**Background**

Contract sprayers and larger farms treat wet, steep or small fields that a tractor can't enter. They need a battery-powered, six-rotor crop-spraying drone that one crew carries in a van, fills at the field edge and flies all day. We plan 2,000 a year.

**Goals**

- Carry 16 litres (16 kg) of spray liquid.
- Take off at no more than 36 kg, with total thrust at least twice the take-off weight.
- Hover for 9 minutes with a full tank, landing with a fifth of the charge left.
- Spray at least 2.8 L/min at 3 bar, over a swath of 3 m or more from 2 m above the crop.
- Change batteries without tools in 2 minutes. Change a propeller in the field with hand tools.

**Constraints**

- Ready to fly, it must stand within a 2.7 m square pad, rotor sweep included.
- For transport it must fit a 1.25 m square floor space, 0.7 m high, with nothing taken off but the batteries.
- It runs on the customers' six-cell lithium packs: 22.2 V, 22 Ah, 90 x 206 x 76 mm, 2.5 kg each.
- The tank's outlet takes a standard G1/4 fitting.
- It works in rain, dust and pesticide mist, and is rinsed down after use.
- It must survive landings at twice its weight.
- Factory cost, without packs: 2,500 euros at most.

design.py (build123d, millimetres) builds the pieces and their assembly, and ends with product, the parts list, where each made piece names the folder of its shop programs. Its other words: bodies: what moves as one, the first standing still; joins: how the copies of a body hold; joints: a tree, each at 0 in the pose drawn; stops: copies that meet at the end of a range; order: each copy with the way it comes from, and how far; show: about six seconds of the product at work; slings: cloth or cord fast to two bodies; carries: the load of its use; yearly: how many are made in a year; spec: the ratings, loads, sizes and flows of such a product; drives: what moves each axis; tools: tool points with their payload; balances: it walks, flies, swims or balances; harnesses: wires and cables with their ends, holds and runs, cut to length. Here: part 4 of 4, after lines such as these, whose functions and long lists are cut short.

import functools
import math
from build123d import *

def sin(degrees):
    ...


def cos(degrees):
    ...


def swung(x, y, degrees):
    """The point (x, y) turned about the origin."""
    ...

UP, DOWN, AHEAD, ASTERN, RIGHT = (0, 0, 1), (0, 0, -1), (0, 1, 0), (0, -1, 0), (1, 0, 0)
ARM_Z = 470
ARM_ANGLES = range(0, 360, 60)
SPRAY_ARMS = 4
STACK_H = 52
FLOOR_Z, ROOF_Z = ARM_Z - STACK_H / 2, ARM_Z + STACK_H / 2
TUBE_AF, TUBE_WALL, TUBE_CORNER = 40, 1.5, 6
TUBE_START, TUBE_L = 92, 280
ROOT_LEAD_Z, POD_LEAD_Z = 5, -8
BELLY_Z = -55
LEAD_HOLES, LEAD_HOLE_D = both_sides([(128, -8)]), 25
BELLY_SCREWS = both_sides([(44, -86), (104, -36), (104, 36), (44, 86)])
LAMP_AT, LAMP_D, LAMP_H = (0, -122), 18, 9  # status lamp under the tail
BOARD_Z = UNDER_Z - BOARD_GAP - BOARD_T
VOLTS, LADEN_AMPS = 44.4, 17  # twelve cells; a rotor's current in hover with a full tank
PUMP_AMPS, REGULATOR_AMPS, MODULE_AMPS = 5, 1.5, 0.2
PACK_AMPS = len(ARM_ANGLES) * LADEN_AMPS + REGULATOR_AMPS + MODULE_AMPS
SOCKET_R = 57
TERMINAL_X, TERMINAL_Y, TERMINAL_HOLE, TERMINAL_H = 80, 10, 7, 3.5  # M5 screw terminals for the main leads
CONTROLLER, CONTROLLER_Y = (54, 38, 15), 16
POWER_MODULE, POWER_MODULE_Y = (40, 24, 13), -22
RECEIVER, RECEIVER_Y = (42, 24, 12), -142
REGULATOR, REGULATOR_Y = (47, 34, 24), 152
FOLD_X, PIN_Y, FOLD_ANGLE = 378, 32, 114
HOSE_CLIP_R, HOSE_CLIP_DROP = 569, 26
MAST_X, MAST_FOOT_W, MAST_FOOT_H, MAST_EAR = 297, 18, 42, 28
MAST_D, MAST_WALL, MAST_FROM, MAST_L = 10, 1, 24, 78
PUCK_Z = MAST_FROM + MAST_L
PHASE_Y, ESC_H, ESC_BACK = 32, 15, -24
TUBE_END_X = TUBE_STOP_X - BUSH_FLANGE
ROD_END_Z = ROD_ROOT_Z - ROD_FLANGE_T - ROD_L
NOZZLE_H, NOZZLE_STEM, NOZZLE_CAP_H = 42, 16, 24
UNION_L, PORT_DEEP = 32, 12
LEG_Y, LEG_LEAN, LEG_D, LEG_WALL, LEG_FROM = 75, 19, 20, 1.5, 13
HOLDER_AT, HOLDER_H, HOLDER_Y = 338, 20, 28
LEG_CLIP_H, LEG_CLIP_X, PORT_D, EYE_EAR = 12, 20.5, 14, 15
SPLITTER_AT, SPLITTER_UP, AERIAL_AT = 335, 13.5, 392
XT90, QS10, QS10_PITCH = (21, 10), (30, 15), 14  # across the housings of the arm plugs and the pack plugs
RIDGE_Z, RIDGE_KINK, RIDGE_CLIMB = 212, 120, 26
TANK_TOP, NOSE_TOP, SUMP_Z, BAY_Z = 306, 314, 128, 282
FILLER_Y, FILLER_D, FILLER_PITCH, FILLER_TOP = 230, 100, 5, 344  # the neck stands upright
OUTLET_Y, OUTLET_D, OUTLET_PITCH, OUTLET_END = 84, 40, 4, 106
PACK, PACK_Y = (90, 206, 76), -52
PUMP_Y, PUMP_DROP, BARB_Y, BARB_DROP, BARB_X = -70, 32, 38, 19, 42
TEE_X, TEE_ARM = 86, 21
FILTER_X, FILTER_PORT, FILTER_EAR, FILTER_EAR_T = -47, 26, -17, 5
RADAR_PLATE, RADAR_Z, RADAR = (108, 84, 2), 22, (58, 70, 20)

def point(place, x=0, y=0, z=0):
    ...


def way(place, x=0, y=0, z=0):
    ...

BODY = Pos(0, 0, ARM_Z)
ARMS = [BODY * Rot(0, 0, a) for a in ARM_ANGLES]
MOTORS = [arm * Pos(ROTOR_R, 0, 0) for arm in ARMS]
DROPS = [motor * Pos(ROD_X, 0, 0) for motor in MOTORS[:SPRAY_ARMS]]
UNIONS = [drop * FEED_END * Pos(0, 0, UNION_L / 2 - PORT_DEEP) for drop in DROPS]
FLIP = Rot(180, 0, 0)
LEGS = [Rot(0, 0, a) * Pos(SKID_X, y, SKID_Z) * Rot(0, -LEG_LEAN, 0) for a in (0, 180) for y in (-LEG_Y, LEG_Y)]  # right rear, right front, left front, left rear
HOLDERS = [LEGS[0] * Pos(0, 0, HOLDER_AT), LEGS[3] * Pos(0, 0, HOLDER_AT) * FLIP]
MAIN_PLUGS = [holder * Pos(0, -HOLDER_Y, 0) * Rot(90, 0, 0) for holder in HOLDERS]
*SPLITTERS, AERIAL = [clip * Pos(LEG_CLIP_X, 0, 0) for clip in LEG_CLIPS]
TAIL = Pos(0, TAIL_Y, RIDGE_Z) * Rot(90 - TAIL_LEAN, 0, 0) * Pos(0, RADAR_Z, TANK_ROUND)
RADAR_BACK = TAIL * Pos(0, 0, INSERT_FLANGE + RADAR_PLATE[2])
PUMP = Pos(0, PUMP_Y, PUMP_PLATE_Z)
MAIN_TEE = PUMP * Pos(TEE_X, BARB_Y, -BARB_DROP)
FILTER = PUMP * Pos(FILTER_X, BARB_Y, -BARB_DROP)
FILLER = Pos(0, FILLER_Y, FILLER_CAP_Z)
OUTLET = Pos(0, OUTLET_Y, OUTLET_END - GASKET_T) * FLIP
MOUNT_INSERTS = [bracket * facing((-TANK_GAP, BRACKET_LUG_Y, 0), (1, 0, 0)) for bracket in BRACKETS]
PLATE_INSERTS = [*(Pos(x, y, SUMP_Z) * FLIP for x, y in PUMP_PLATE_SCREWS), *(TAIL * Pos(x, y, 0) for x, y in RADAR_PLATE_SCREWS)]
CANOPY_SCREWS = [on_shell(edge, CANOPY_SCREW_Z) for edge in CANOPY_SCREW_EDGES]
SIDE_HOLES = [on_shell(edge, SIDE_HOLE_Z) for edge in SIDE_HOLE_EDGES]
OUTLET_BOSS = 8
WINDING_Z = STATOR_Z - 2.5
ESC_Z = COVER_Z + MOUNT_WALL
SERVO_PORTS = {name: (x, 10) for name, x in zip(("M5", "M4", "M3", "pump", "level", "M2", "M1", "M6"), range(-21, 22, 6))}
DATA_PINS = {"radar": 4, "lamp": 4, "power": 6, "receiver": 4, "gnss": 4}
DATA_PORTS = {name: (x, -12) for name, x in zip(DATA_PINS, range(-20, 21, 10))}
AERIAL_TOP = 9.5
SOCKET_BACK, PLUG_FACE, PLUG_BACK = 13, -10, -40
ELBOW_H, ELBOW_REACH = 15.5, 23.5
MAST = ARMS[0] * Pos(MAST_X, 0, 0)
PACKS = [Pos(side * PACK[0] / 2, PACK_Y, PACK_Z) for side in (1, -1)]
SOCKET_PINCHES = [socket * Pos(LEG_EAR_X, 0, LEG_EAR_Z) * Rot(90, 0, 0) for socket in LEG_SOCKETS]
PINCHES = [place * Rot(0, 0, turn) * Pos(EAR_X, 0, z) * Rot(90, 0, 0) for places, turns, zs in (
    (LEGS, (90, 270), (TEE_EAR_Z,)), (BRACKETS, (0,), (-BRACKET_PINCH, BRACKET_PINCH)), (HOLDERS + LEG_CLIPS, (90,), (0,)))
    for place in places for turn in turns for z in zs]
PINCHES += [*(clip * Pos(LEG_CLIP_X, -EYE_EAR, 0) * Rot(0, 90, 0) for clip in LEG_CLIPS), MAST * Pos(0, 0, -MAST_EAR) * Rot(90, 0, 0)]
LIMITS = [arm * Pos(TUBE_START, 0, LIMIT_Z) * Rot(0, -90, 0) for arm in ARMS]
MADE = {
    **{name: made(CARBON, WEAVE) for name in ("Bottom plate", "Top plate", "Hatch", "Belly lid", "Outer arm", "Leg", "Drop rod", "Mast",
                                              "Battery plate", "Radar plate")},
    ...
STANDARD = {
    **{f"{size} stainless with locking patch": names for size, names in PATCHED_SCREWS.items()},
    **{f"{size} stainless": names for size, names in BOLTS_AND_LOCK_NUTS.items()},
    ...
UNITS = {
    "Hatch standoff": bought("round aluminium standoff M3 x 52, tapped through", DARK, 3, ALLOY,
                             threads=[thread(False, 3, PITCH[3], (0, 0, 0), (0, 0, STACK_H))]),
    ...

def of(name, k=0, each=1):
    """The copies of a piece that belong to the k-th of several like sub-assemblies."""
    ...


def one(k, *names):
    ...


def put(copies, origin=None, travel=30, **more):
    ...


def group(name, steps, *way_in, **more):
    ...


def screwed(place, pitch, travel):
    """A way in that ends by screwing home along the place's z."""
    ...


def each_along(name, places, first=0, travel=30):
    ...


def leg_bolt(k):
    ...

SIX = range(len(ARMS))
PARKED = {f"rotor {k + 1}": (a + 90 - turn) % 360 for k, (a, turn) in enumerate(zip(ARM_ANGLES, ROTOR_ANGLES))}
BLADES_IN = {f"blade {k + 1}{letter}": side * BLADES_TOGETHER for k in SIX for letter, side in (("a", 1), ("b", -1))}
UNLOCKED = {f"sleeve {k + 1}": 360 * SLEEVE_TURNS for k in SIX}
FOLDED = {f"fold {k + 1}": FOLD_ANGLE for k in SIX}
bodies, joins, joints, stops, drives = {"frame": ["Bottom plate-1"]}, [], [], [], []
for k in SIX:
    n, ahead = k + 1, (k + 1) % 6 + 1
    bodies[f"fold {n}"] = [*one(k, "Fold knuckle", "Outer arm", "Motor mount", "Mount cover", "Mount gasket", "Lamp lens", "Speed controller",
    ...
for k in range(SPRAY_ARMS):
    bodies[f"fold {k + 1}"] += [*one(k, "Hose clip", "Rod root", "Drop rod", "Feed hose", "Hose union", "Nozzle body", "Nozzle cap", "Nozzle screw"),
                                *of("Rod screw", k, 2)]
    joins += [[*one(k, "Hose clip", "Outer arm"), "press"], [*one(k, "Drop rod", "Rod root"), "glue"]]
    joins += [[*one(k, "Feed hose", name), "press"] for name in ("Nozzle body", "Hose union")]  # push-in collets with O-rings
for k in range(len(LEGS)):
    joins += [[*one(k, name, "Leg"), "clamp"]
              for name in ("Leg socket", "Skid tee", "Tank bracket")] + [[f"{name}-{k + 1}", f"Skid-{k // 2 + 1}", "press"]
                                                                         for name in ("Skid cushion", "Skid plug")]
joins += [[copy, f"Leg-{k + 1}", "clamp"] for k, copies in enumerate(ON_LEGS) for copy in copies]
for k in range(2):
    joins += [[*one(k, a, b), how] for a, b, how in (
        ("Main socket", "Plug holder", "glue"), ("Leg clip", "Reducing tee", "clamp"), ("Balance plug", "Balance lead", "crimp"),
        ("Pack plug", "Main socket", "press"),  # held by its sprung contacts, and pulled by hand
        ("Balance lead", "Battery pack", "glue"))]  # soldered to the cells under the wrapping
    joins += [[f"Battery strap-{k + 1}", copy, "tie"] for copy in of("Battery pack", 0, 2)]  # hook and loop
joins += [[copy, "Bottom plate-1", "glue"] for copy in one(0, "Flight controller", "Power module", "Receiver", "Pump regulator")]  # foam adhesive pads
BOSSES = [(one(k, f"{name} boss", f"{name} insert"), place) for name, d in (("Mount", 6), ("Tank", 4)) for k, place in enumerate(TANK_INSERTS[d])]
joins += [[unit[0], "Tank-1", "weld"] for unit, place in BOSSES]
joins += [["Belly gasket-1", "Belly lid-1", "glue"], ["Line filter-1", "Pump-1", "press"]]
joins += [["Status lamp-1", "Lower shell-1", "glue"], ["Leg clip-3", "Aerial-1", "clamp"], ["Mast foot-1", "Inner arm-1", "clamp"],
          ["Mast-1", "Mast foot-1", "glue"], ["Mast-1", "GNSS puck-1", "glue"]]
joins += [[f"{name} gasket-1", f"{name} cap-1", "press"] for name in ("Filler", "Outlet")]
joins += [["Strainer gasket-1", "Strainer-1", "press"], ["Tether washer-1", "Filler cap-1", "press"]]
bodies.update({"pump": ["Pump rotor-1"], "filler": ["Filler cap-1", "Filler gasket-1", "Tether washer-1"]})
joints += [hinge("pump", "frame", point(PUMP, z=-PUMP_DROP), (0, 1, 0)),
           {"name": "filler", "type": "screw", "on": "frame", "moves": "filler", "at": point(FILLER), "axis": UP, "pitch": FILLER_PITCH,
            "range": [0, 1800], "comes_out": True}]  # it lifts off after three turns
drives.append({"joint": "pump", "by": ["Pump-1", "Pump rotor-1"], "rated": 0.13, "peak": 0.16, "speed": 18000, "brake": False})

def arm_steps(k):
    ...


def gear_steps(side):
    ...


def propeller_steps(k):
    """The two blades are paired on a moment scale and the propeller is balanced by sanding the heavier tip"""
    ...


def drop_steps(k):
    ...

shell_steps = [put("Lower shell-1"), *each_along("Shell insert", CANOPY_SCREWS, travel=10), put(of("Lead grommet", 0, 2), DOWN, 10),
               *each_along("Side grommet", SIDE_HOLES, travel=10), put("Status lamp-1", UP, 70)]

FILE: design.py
tank_steps = [put("Tank-1"), *(put(unit, way(place, z=1)) for unit, place in BOSSES),
              put("Battery plate-1", UP, 40), put(of("Pack stop", 0, 2), UP, 40), put(of("Tray screw", 0, 4), UP),
              put("Tray knob-1", UP), put("Pump plate-1", DOWN),
              *group("radar", [put("Radar plate-1"), put("Radar-1", way(TAIL, z=1)), put(of("Radar screw", 0, 2), way(TAIL, z=-1))], way(TAIL, z=1),
                     20),
              *each_along("Insert screw", PLATE_INSERTS), put(["Pump-1", "Pump rotor-1"], DOWN), put(of("Pump screw", 0, 4), DOWN, 70),
              put(["Line filter-1", "Filter bowl-1"], (-1, 0, 0)), put("Filter screw-1", DOWN, 70),
              put("Equal tee-1", RIGHT), put("Tee spacer-1", ASTERN), put("Tee screw-1", DOWN, 40),
              *group("outlet", [put("Outlet cap-1"), put("Outlet gasket-1", UP)], **screwed(OUTLET, OUTLET_PITCH, 10)), put("Outlet elbow-1", DOWN),
              *group("strainer", [put("Strainer-1"), put("Strainer gasket-1", DOWN, 50)], UP, 50),
              *group("filler", [put("Filler cap-1"), put("Filler gasket-1", DOWN)], **screwed(FILLER, FILLER_PITCH, 10)),
              put("Cap tether-1", in_place="threaded"), put("Tether washer-1", UP, 15)]
order = [put("Bottom plate-1"), put(of("Hatch standoff", 0, 6), UP), put(of("Standoff screw", 0, 6), DOWN)]
for k in SIX:
    order += group(f"inner saddle {k + 1}",
                   [put(one(2 * k, "Clamp saddle")), *(put(copy, way(LIMITS[k], z=1)) for copy in one(k, "Limit washer", "Limit screw"))], UP, 60)

order += [put(of("Clamp saddle", 0, 12)[1::2], UP), put(of("Saddle screw", 0, 24), DOWN),
          put(of("Board screw", 0, 4), UP), put(of("Board spacer", 0, 4), DOWN), put("Distribution board-1", DOWN), put(of("Board nut", 0, 4), DOWN),
          *group("lower shell", shell_steps, DOWN, 70), put(of("Shell screw", 0, 8), UP), put(of("Leg socket", 0, 4), DOWN, 40),
          put(of("Leg socket screw", 0, 16), UP),
          *group("right gear", gear_steps(0), way(LEGS[0], z=-1), 50), *group("left gear", gear_steps(1), way(LEGS[2], z=-1), 50),
          *each_along("Long pinch screw", SOCKET_PINCHES, travel=22),  # tightened to 1 N m
          *each_along("Pinch nut", [place * FLIP for place in SOCKET_PINCHES], first=len(PINCHES), travel=8),
          *(step for k in range(len(LEGS)) for step in leg_bolt(2 * k + 1)),
          *(put(one(k, "Main socket"), way(place, -1)) for k, place in enumerate(MAIN_PLUGS)),
          put(one(0, "Flight controller", "Power module", "Receiver", "Pump regulator"), UP, 60)]
for k in SIX:
    order += group(f"arm {k + 1}", arm_steps(k), UP, 70)
order += [put(of("Clamp cap", 0, 12), UP), put(of("Clamp screw", 0, 24), UP), put(of("Retaining screw", 0, 6), UP),
          *group("belly lid", [put("Belly lid-1"), put("Belly gasket-1", UP)], DOWN), put(of("Belly screw", 0, len(BELLY_SCREWS)), DOWN),
          *group("tank", tank_steps, DOWN, 380), *each_along("Tank screw", MOUNT_INSERTS, travel=50)]
for k in range(SPRAY_ARMS):
    order += [*group(f"drop {k + 1}", drop_steps(k), DOWN, 20), put(of("Rod screw", k, 2), DOWN, 15)]
order += [put("Top plate-1", UP), put(of("Top plate screw", 0, 24), UP), put("Hatch-1", UP), put(of("Hatch screw", 0, 6), UP),
          put("Canopy-1", UP, 50), *each_along("Canopy screw", CANOPY_SCREWS, travel=12)]
for k in SIX:
    order += [*group(f"propeller {k + 1}", propeller_steps(k), UP, 30), put(of("Hub screw", k, 4), UP)]
order += [*(put(one(k, "Battery pack", "Balance lead", "Balance plug"), path=[[0, 0, 14], [0, -300, 0]]) for k in (1, 0)),
          put(of("Battery strap", 0, 2), in_place="threaded"),
          *(put(one(k, "Pack plug"), way(place, -1), 14) for k, place in enumerate(MAIN_PLUGS))]


# Wiring and hoses

def end(on, by, at, out, row=None, **more):
    return {"on": on, "by": by, "at": at, "out": out, **({"row": row} if row else {}), **more}


def on_board(ref, out=UP):
    return {"board": "Distribution board-1", "ref": ref, "out": out}


def on_controller(name):
    by, row, (x, y) = ("Dupont 3", AHEAD, SERVO_PORTS[name]) if name in SERVO_PORTS else (f"JST GH {DATA_PINS[name]}", RIGHT, DATA_PORTS[name])
    return end("Flight controller-1", by, (x, CONTROLLER_Y + y, FLOOR_Z + CONTROLLER[2]), UP, row, keyed="numbered sleeve")


def tie(on, at, along):
    return {"tie": on, "at": at, "along": along}


def tape(on, at, along):
    return {"by": "tape", "on": on, "at": at, "along": along}


def wires(start, finish, size, *cores):
    """Pin to like pin; each core is net, colour and amps."""
    return [[net, f"{start}.{k + 1}", f"{finish}.{k + 1}", f"{size} {colour}", amps] for k, (net, colour, amps) in enumerate(cores)]


def supply(start, finish, size, amps, plus, minus="GND"):
    return wires(start, finish, f"{size} silicone", (minus, "black", amps), (plus, "red", amps))


def can_cable(start, amps):
    cores = [("+5V", "red", amps), ("CAN_H", "white", 0.05), ("CAN_L", "yellow", 0.05), ("GND", "black", amps)]
    return [{"kind": "4x0.08 twisted-pair cable", "d": 3, "from": start, "to": "port",
             "cores": [[net, str(k + 1), str(k + 1), colour, a] for k, (net, colour, a) in enumerate(cores)]}]


def hose(name, colour, d, start, finish, via, after="Rod screw-8", **holds):
    return {"name": name, "after": after, "ends": {"in": start, "out": finish}, "holds": holds, "runs": [["in", *via, "out"]],
            "cables": [{"kind": f"{colour} PU hose {d}x{d - 2}", "d": d, "from": "in", "to": "out"}]}


def fitting(on, place, **reach):
    return end(on, "fitting", point(place, **reach), tuple(Vector(way(place, **reach)).normalized()))


def points(place, *local):
    return [point(place, *p) for p in local]


def into_body(side, lift, depth):
    """A point on the way through a grommet in the shell's flank."""
    return point(Pos(0, 0, lift) * BODY * SIDE_HOLES[side], z=-depth)


def sealed_in(side, lift):
    """Sealant fills the grommet round its leads."""
    return {"by": "glue", "on": f"Side grommet-{side + 1}", "at": into_body(side, lift, 2), "along": way(SIDE_HOLES[side], z=-1)}


def between_clamps(side):
    return tape("Bottom plate-1", (side * 82, -46, FLOOR_Z + 1.5), (-side * cos(40), sin(40), 0))


def arm_lead(k):
    n, arm, front = k + 1, ARMS[k], math.copysign(1, cos(ARM_ANGLES[k]))
    return {"name": f"Arm lead {n}", "after": f"@arm {n}",
            "ends": {"esc": end(f"Speed controller-{n}", "lead", point(MOTORS[k], ESC_BACK, 0, POD_LEAD_Z), way(arm, -1), way(arm, y=1)),
                     "power": dict(on_board(f"J{n}"), fitted_in_place=True), "port": on_controller(f"M{n}")},
            "holds": {"pod": {"by": f"Pod bush-{n}", "at": point(MOTORS[k], TUBE_END_X - 3, 0, POD_LEAD_Z), "along": way(arm, -1)},
                      "root": {"by": f"Root bush-{n}", "at": point(arm, TUBE_START + 3, 0, ROOT_LEAD_Z), "along": way(arm, -1)}},
            "runs": [["esc", 24, "pod"], {"via": ["pod", 736, *points(arm, *SLACK), "root"], "cover": "braid"},
                     ["root", 54, point(arm, 70, 0, 14), "power"],
                     {"via": ["root", (95, 85, 85, 95, 130, 130)[k], *points(arm, (78, 12 * front, 3), (SOCKET_R, 19 * front, 8)), "port"],
                      "cover": "twisted"}],
            "wires": [*supply("power", "esc", "AWG10", LADEN_AMPS, f"VARM{n}"), [f"PWM{n}", "port.1", "esc.3", "AWG26 white", 0.01],
                      ["GND", "port.3", "esc.4", "AWG26 black", 0.01]]}


def phase_leads(k):
    n, motor = k + 1, MOTORS[k]
    return {"name": f"Phase leads {n}", "after": f"Circlip-{n}",
            "ends": {"coil": end(f"Stator winding-{n}", "lead", point(motor, 0, PHASE_Y, WINDING_Z), DOWN, way(motor, 1), pitch=5),
                     "esc": end(f"Speed controller-{n}", "solder", point(motor, -6, -24, ESC_Z + ESC_H + 2), way(motor, 1),
                                way(motor, y=-1), pitch=5)},
            "runs": [["coil", 105, *points(motor, (3, 29, 9), (20, 14, 3), (25, -10, 3)), "esc"]],
            "wires": wires("esc", "coil", "AWG12 silicone",
                           *((f"{phase}{n}", colour, 25) for phase, colour in zip("UVW", ("blue", "yellow", "orange"))))}


def pack_leads(k, side, plus, minus):
    name, plug, holder = ("Right", "Left")[k], MAIN_PLUGS[k], HOLDERS[k]
    (x, y), terminals = LEAD_HOLES[k], Pos(side * TERMINAL_X, 0, BOARD_Z - TERMINAL_H)
    inboard, behind_leg, outboard = points(holder, (-34, -4, 44 * side), (0, -18, 39.5 * side), (40, 2 - HOLDER_Y, 20 * side))
    return [{"name": f"{name} main lead", "after": "Main socket-2",
             "ends": {"lugs": end("Distribution board-1", "ring M5", point(terminals), (side, 0, 0), DOWN, ref=f"J{k + 9}", mm2=25,  # tube lugs SC25-5
                                  pins={"1": point(terminals, y=-TERMINAL_Y), "2": point(terminals, y=TERMINAL_Y)}),
                      "socket": end(f"Main socket-{k + 1}", "solder", point(plug, SOCKET_BACK), way(plug, 1), way(plug, z=1), pitch=QS10_PITCH)},
             "holds": {"grommet": {"by": f"Lead grommet-{k + 1}", "at": (x, y, ARM_Z + BELLY_Z),  # sealant fills it beside the wires
                                   "along": (side * sin(25), -0.2, -cos(25))},
                       "leg": tape(f"Leg-{3 * k + 1}", behind_leg, way(holder, 1))},
             "runs": [["lugs", 43, "grommet", 140, (x, y - 22, ARM_Z + BELLY_Z - 35), inboard, "leg", 84, outboard, "socket"]],
             "wires": supply("lugs", "socket", "AWG4", PACK_AMPS, plus, minus)},
            {"name": f"{name} pack lead",
             "ends": {"pack": end(f"Battery pack-{k + 1}", "lead", point(PACKS[k], side * PACK[0] / 2, 24 - PACK[1] / 2, PACK[2] / 2),
                                  (side * cos(45), sin(45), 0), UP, pitch=10),
                      "plug": end(f"Main socket-{k + 1}", "QS10", point(plug, PLUG_BACK), way(plug, -1), way(plug, z=1),
                                  drawn=f"Pack plug-{k + 1}", pitch=QS10_PITCH, amps=180, mm2=25)},
             "runs": [["pack", 55, "plug"]], "wires": supply("pack", "plug", "AWG4", PACK_AMPS, plus, minus)}]


def spray_hoses(k, side, arms):
    """One side's feed from the equal tee, and its two branches to the drop rods."""
    name, tee, splitter = ("Right", "Left")[k], f"Reducing tee-{k + 1}", SPLITTERS[k] * Pos(0, 0, SPLITTER_UP)
    under_tank = [(152, -14, 134)] if side > 0 else [(60, 30, 110), (-60, 35, 114), (-150, 35, 140)]
    up_leg = points(LEGS[k + 1], (-16, -46 * side, 182), (16, -20 * side, 275))
    feed = hose(f"{name} feed", ("black", "clear")[k], 8, fitting("Equal tee-1", MAIN_TEE, **{"xy"[k]: TEE_ARM}), fitting(tee, splitter, z=-TEE_ARM),
                [(312, 520)[k], *under_tank, *up_leg])
    return [feed, *(hose(f"Arm hose {a + 1}", "white", 6, fitting(tee, splitter, y=toward * side * TEE_ARM),
                         fitting(f"Hose union-{a + 1}", UNIONS[a], z=UNION_L / 2),
                         [rise, point(ARMS[a], 205, 0, -45), "tie", 340, *points(ARMS[a], (MAST_X, 8, -39), (FOLD_X, 14, -41), (470, 4, -34)), "clip",
                          182],
                         tie=tie(f"Inner arm-{a + 1}", point(ARMS[a], 245, 0, -TUBE_AF / 2 - 3), way(ARMS[a], 1)),
                         clip={"by": f"Hose clip-{a + 1}", "at": point(ARMS[a], HOSE_CLIP_R, 0, -HOSE_CLIP_DROP), "along": way(ARMS[a], 1)})
                    for a, toward, rise in zip(arms, (-1, 1), (150, 200)))]


SLACK = [(x, *swung(10, 0, 2.6 * x)) for x in range(735, 120, -30)]  # 65 mm lie coiled in the tubes; a fold takes 54
REGULATOR_FACE, MODULE_TOP = REGULATOR_Y - REGULATOR[1] / 2, FLOOR_Z + POWER_MODULE[2]
PUMP_PLUG = TAIL * Pos(-71, -28, 4.3) * Rot(0, 0, -14)

# VBAT   44.4 V, 104 A laden and 372 A for seconds, in AWG4 silicone wire (120 A): two packs in series (MID between them),
#        through anti-spark plugs to the screw terminals J9 and J10; pulling either plug cuts all drives
#        The packs have no fuse or cut-off, which would drop the craft: it lands when the power module reports low voltage.
# VARM   44.4 V, J1 to J6, 17 A laden and 62 A for seconds, in AWG10 silicone wire (50 A) behind a slow 40 A fuse each, which bears 62 A for a minute:
#        arm leads to the speed controllers, which drive the phase leads and the navigation lamps; no brakes or encoders
#        Their pulse inputs are opto-isolated, so that no motor current returns through the flight controller.
# VPUMP  44.4 V, 1.5 A, fuse 5 A, J7: pump regulator, which gives +12V, 5 A (6 A at most) to the pump lead and reports a dry tank
# VAUX   44.4 V, fuse 3 A, J8: power module, which gives +5V, 3 A to the flight controller
# +5V    from the flight controller to receiver (S.BUS), status lamp, GNSS puck and radar (CAN); its pulse outputs set the six speed controllers and the regulator
harnesses = [
    *(arm_lead(k) for k in SIX), *(phase_leads(k) for k in SIX), *pack_leads(0, 1, "VBAT", "MID"), *pack_leads(1, -1, "MID", "GND"),
    {"name": "Module input", "after": "Power module-1",
     "ends": {"power": on_board("J8"), "unit": end("Power module-1", "lead", (0, POWER_MODULE_Y - 8, MODULE_TOP), UP, RIGHT)},
     "runs": [["power", 50, "unit"]], "wires": supply("power", "unit", "AWG20", MODULE_AMPS, "VAUX")},
    {"name": "Module output", "after": "Power module-1",
     "ends": {"unit": end("Power module-1", "lead", (0, POWER_MODULE_Y + 6, MODULE_TOP), UP, RIGHT), "port": on_controller("power")},
     "runs": [["unit", 38, "port"]],
     "wires": [[net, f"unit.{pin}", f"port.{pin}", f"AWG26 {colour}", amps]
               for net, pins, colour, amps in (("+5V", (1, 2), "red", 0.7), ("VSENSE", (4,), "white", 0.01), ("GND", (5, 6), "black", 0.7))
               for pin in pins]},
    {"name": "Receiver lead", "after": "Receiver-1",
     "ends": {"unit": end("Receiver-1", "lead", (6, RECEIVER_Y + RECEIVER[1] / 2, FLOOR_Z + 6), AHEAD, RIGHT), "port": on_controller("receiver")},
     "runs": [["unit", 150, (7, -95, FLOOR_Z + 6), (11, -60, FLOOR_Z + 14), (10, -15, FLOOR_Z + 26), "port"]],
     "wires": wires("port", "unit", "AWG28", ("+5V", "red", 0.15), ("SBUS", "white", 0.01), ("TELEMETRY", "yellow", 0.01), ("GND", "black", 0.15))},
    {"name": "Lamp lead", "after": "Flight controller-1",
     "ends": {"unit": end("Status lamp-1", "lead", point(BODY, *LAMP_AT, BELLY_Z + LAMP_H), UP, AHEAD), "port": on_controller("lamp")},
     "holds": {"floor": tape("Bottom plate-1", (-8, -92, FLOOR_Z + 1.2), AHEAD)},
     "runs": [{"via": ["unit", 145, *points(ARMS[4], (112, 40, -37), (124, 10, -35), (128, 9, -25), (120, 32, -22)), "floor", 112,
                       (-11, -60, FLOOR_Z + 10), (-10, -15, FLOOR_Z + 26), "port"],
               "cover": "twisted"}],
     "wires": wires("port", "unit", "AWG28", ("+5V", "white", 0.1), *((colour.upper(), colour, 0.03) for colour in ("red", "green", "blue")))},
    {"name": "Regulator input", "after": "Pump regulator-1",
     "ends": {"power": on_board("J7"), "unit": end("Pump regulator-1", "lead", (8, REGULATOR_FACE, FLOOR_Z + 8), ASTERN, RIGHT)},
     "runs": [["power", 92, (8, 71, FLOOR_Z + 22), "unit"]], "wires": supply("power", "unit", "AWG18", REGULATOR_AMPS, "VPUMP")},
    {"name": "Regulator control", "after": "Pump regulator-1",
     "ends": {"unit": end("Pump regulator-1", "lead", (-8, REGULATOR_FACE, FLOOR_Z + 16), ASTERN, RIGHT), "pump": on_controller("pump"),
              "level": on_controller("level")},
     "holds": {"fork": {"at": (-4, 48, FLOOR_Z + 38), "along": ASTERN}},
     "runs": [["unit", 95, (-9, 71, FLOOR_Z + 34), "fork"], ["fork", 30, "pump"], ["fork", 30, "level"]],
     "wires": [["PUMP_PWM", "pump.1", "unit.1", "AWG26 white", 0.01], ["GND", "pump.3", "unit.2", "AWG26 black", 0.01],
               ["DRY", "unit.3", "level.1", "AWG26 yellow", 0.01], ["GND", "unit.4", "level.3", "AWG26 black", 0.01]]},
    {"name": "GNSS lead", "after": "Retaining screw-6",
     "ends": {"unit": end("GNSS puck-1", "lead", point(MAST, -9.5, 0, PUCK_Z - 1), DOWN), "port": on_controller("gnss")},
     "holds": {"mast": tie("Mast-1", point(MAST, -MAST_D / 2 - 1.5, 0, 66), DOWN),
               "arm": tie("Inner arm-1", point(ARMS[0], 225, -TUBE_AF / 2 - 1.5), way(ARMS[0], -1)),
               "grommet": sealed_in(0, 2.4), "floor": between_clamps(1)},
     "runs": [["unit", 36, "mast", 110, point(ARMS[0], 270, -16, 24), "arm", 170, (186, -60, 462), (178, -112, 458), into_body(0, 2.4, -18),
               "grommet", 100, (104, -62, 450), "floor", 105, (62, -23, 452), (36, -8, 476), "port"]],
     "cables": can_cable("unit", 0.12)},
    {"name": "Aerial lead", "after": "Receiver-1",
     "ends": {"aerial": end("Aerial-1", "lead", point(AERIAL, 0, -PORT_D / 2, AERIAL_TOP - 2), ASTERN),
              "unit": end("Receiver-1", "U.FL", (14, RECEIVER_Y, FLOOR_Z + RECEIVER[2]), UP, exit=RIGHT)},
     "holds": {"floor": tape("Bottom plate-1", point(ARMS[5], 138, 28, 1 - STACK_H / 2), way(ARMS[5], y=-1)), "grommet": sealed_in(0, -3)},
     "runs": [["aerial", 100, (166, -120, 422), into_body(0, -3, -14), "grommet", 55, "floor", 92, point(ARMS[5], 134, -20, -22), "unit"]],
     "cables": [{"kind": "coax RG178", "d": 1.8, "from": "aerial", "to": "unit"}]},
    {"name": "Radar lead", "after": "Tank screw-4",
     "ends": {"unit": end("Radar-1", "lead", point(RADAR_BACK, -20, RADAR[1] / 2, 8), way(RADAR_BACK, y=1)), "port": on_controller("radar")},
     "holds": {"tank": tape("Tank-1", (-128, -135, TANK_TOP + 1.5), AHEAD),
               "leg": tie("Leg-4", point(LEGS[3], LEG_D / 2 + 1.5, 0, 390), way(LEGS[3], z=1)),
               "grommet": sealed_in(1, 2.4), "floor": between_clamps(-1)},
     "runs": [["unit", 168, (-45, -205, 292), (-110, -175, 308), "tank", 165, *points(LEGS[3], (8, 20, 312), (18, 0, 340)), "leg", 145,
               (-176, -105, 425), into_body(1, 2.4, -18), "grommet", 100, (-104, -62, 450), "floor", 105, (-62, -23, 452), (-36, -8, 476), "port"]],
     "cables": can_cable("unit", 0.3)},
    {"name": "Regulator output", "after": "Tank screw-4",
     "ends": {"unit": end("Pump regulator-1", "lead", (-REGULATOR[0] / 2, REGULATOR_Y - 10, FLOOR_Z + 8), (-1, 0, 0), AHEAD),
              "plug": end("Tank-1", "XT60", point(PUMP_PLUG), way(PUMP_PLUG, y=1), way(PUMP_PLUG, 1), mates="Pump lead.plug", fitted_in_place=True)},
     "holds": {"tank": tape("Tank-1", (-140, -135, TANK_TOP + 2), ASTERN), "grommet": sealed_in(1, -1.8)},
     "runs": [["unit", 335, *points(ARMS[2], (132, 0, -23), (120, 60, -19)), *points(ARMS[3], (128, 0, -23), (112, 70, -18)), "grommet",
               185, into_body(1, -1.8, -14), (-164, -126, 425), (-150, -116, 335), "tank",
               245, (-112, -186, 310), (-40, -222, 300), point(PUMP_PLUG, 0, 50, 8), "plug"]],
     "wires": supply("unit", "plug", "AWG18", PUMP_AMPS, "+12V")},
    {"name": "Pump lead", "after": "Tank screw-4",
     "ends": {"plug": end("Tank-1", "XT60", point(PUMP_PLUG), way(PUMP_PLUG, y=-1), way(PUMP_PLUG, 1), mates="Regulator output.plug"),
              "unit": end("Pump-1", "lead", point(PUMP, -16, -81, 8 - PUMP_DROP), ASTERN, RIGHT)},
     "runs": [["plug", 160, "unit"]], "wires": supply("plug", "unit", "AWG18", PUMP_AMPS, "+12V")},
    hose("Suction hose", "black", 8, fitting("Outlet elbow-1", OUTLET * Pos(0, 0, OUTLET_BOSS + ELBOW_H), x=-ELBOW_REACH),
         fitting("Line filter-1", FILTER, y=FILTER_PORT), [116]),
    hose("Pressure hose", "black", 8, fitting("Pump-1", PUMP * Pos(0, BARB_Y, -BARB_DROP), x=BARB_X), fitting("Equal tee-1", MAIN_TEE, x=-TEE_ARM),
         [TEE_X - TEE_ARM - BARB_X], "Equal tee-1"),
    *spray_hoses(0, 1, (0, 1)), *spray_hoses(1, -1, (3, 2)),
]


def spun(turns):
    """Rotors 1, 3 and 5 turn clockwise, the others anticlockwise; all end with their blades across the arm."""
    return {name: angle - 360 * turns * (-1) ** k for k, (name, angle) in enumerate(PARKED.items())}


product = {
    "name": "Six-rotor crop-spraying drone, 16 litres",
    "yearly": 2000,
    "pieces": {**{name: {"folder": name.lower().replace(" ", "_"), **piece} for name, piece in MADE.items()},
               **{name: {"bought": size} for size, names in STANDARD.items() for name in names}, **UNITS},
    "bodies": bodies,
    "joins": joins,
    "joints": joints,
    "stops": stops,
    "drives": drives,
    "slings": [["Cap tether-1", "frame", "filler"]],
    "tools": [{"on": "Tank-1", "at": [0, 0, RIDGE_Z], "payload_kg": 16}],
    "carries": [{"on": ["Tank-1"], "newtons": 157}],
    "balances": True,
    "harnesses": harnesses,
    "order": order,
    "show": [{"move": {**spun(6), "pump": 1440}, "seconds": 3.5, "steady": True}, {"move": {**BLADES_IN, **UNLOCKED}, "seconds": 1},
             {"move": FOLDED, "seconds": 1.5}],
    "spec": {"grams": 20000, "volts": VOLTS, "watts": round(VOLTS * PACK_AMPS, -2), "mates": [["Outlet cap-1", "G1/4"]],
             "loads": [{"on": "Stator hub-1", "newtons": 150, "way": UP}],
             "flows": [{"of": "water", "bar": 0, "in": (0, FILLER_Y, FILLER_TOP - 10),
                        "out": point(OUTLET, 2 - ELBOW_REACH, 0, OUTLET_BOSS + ELBOW_H)},
                       {"of": "water", "bar": 3, "in": point(UNIONS[0], z=UNION_L / 2 - 2), "out": point(DROPS[0], z=ROD_END_Z - NOZZLE_H - 16)}]},
}
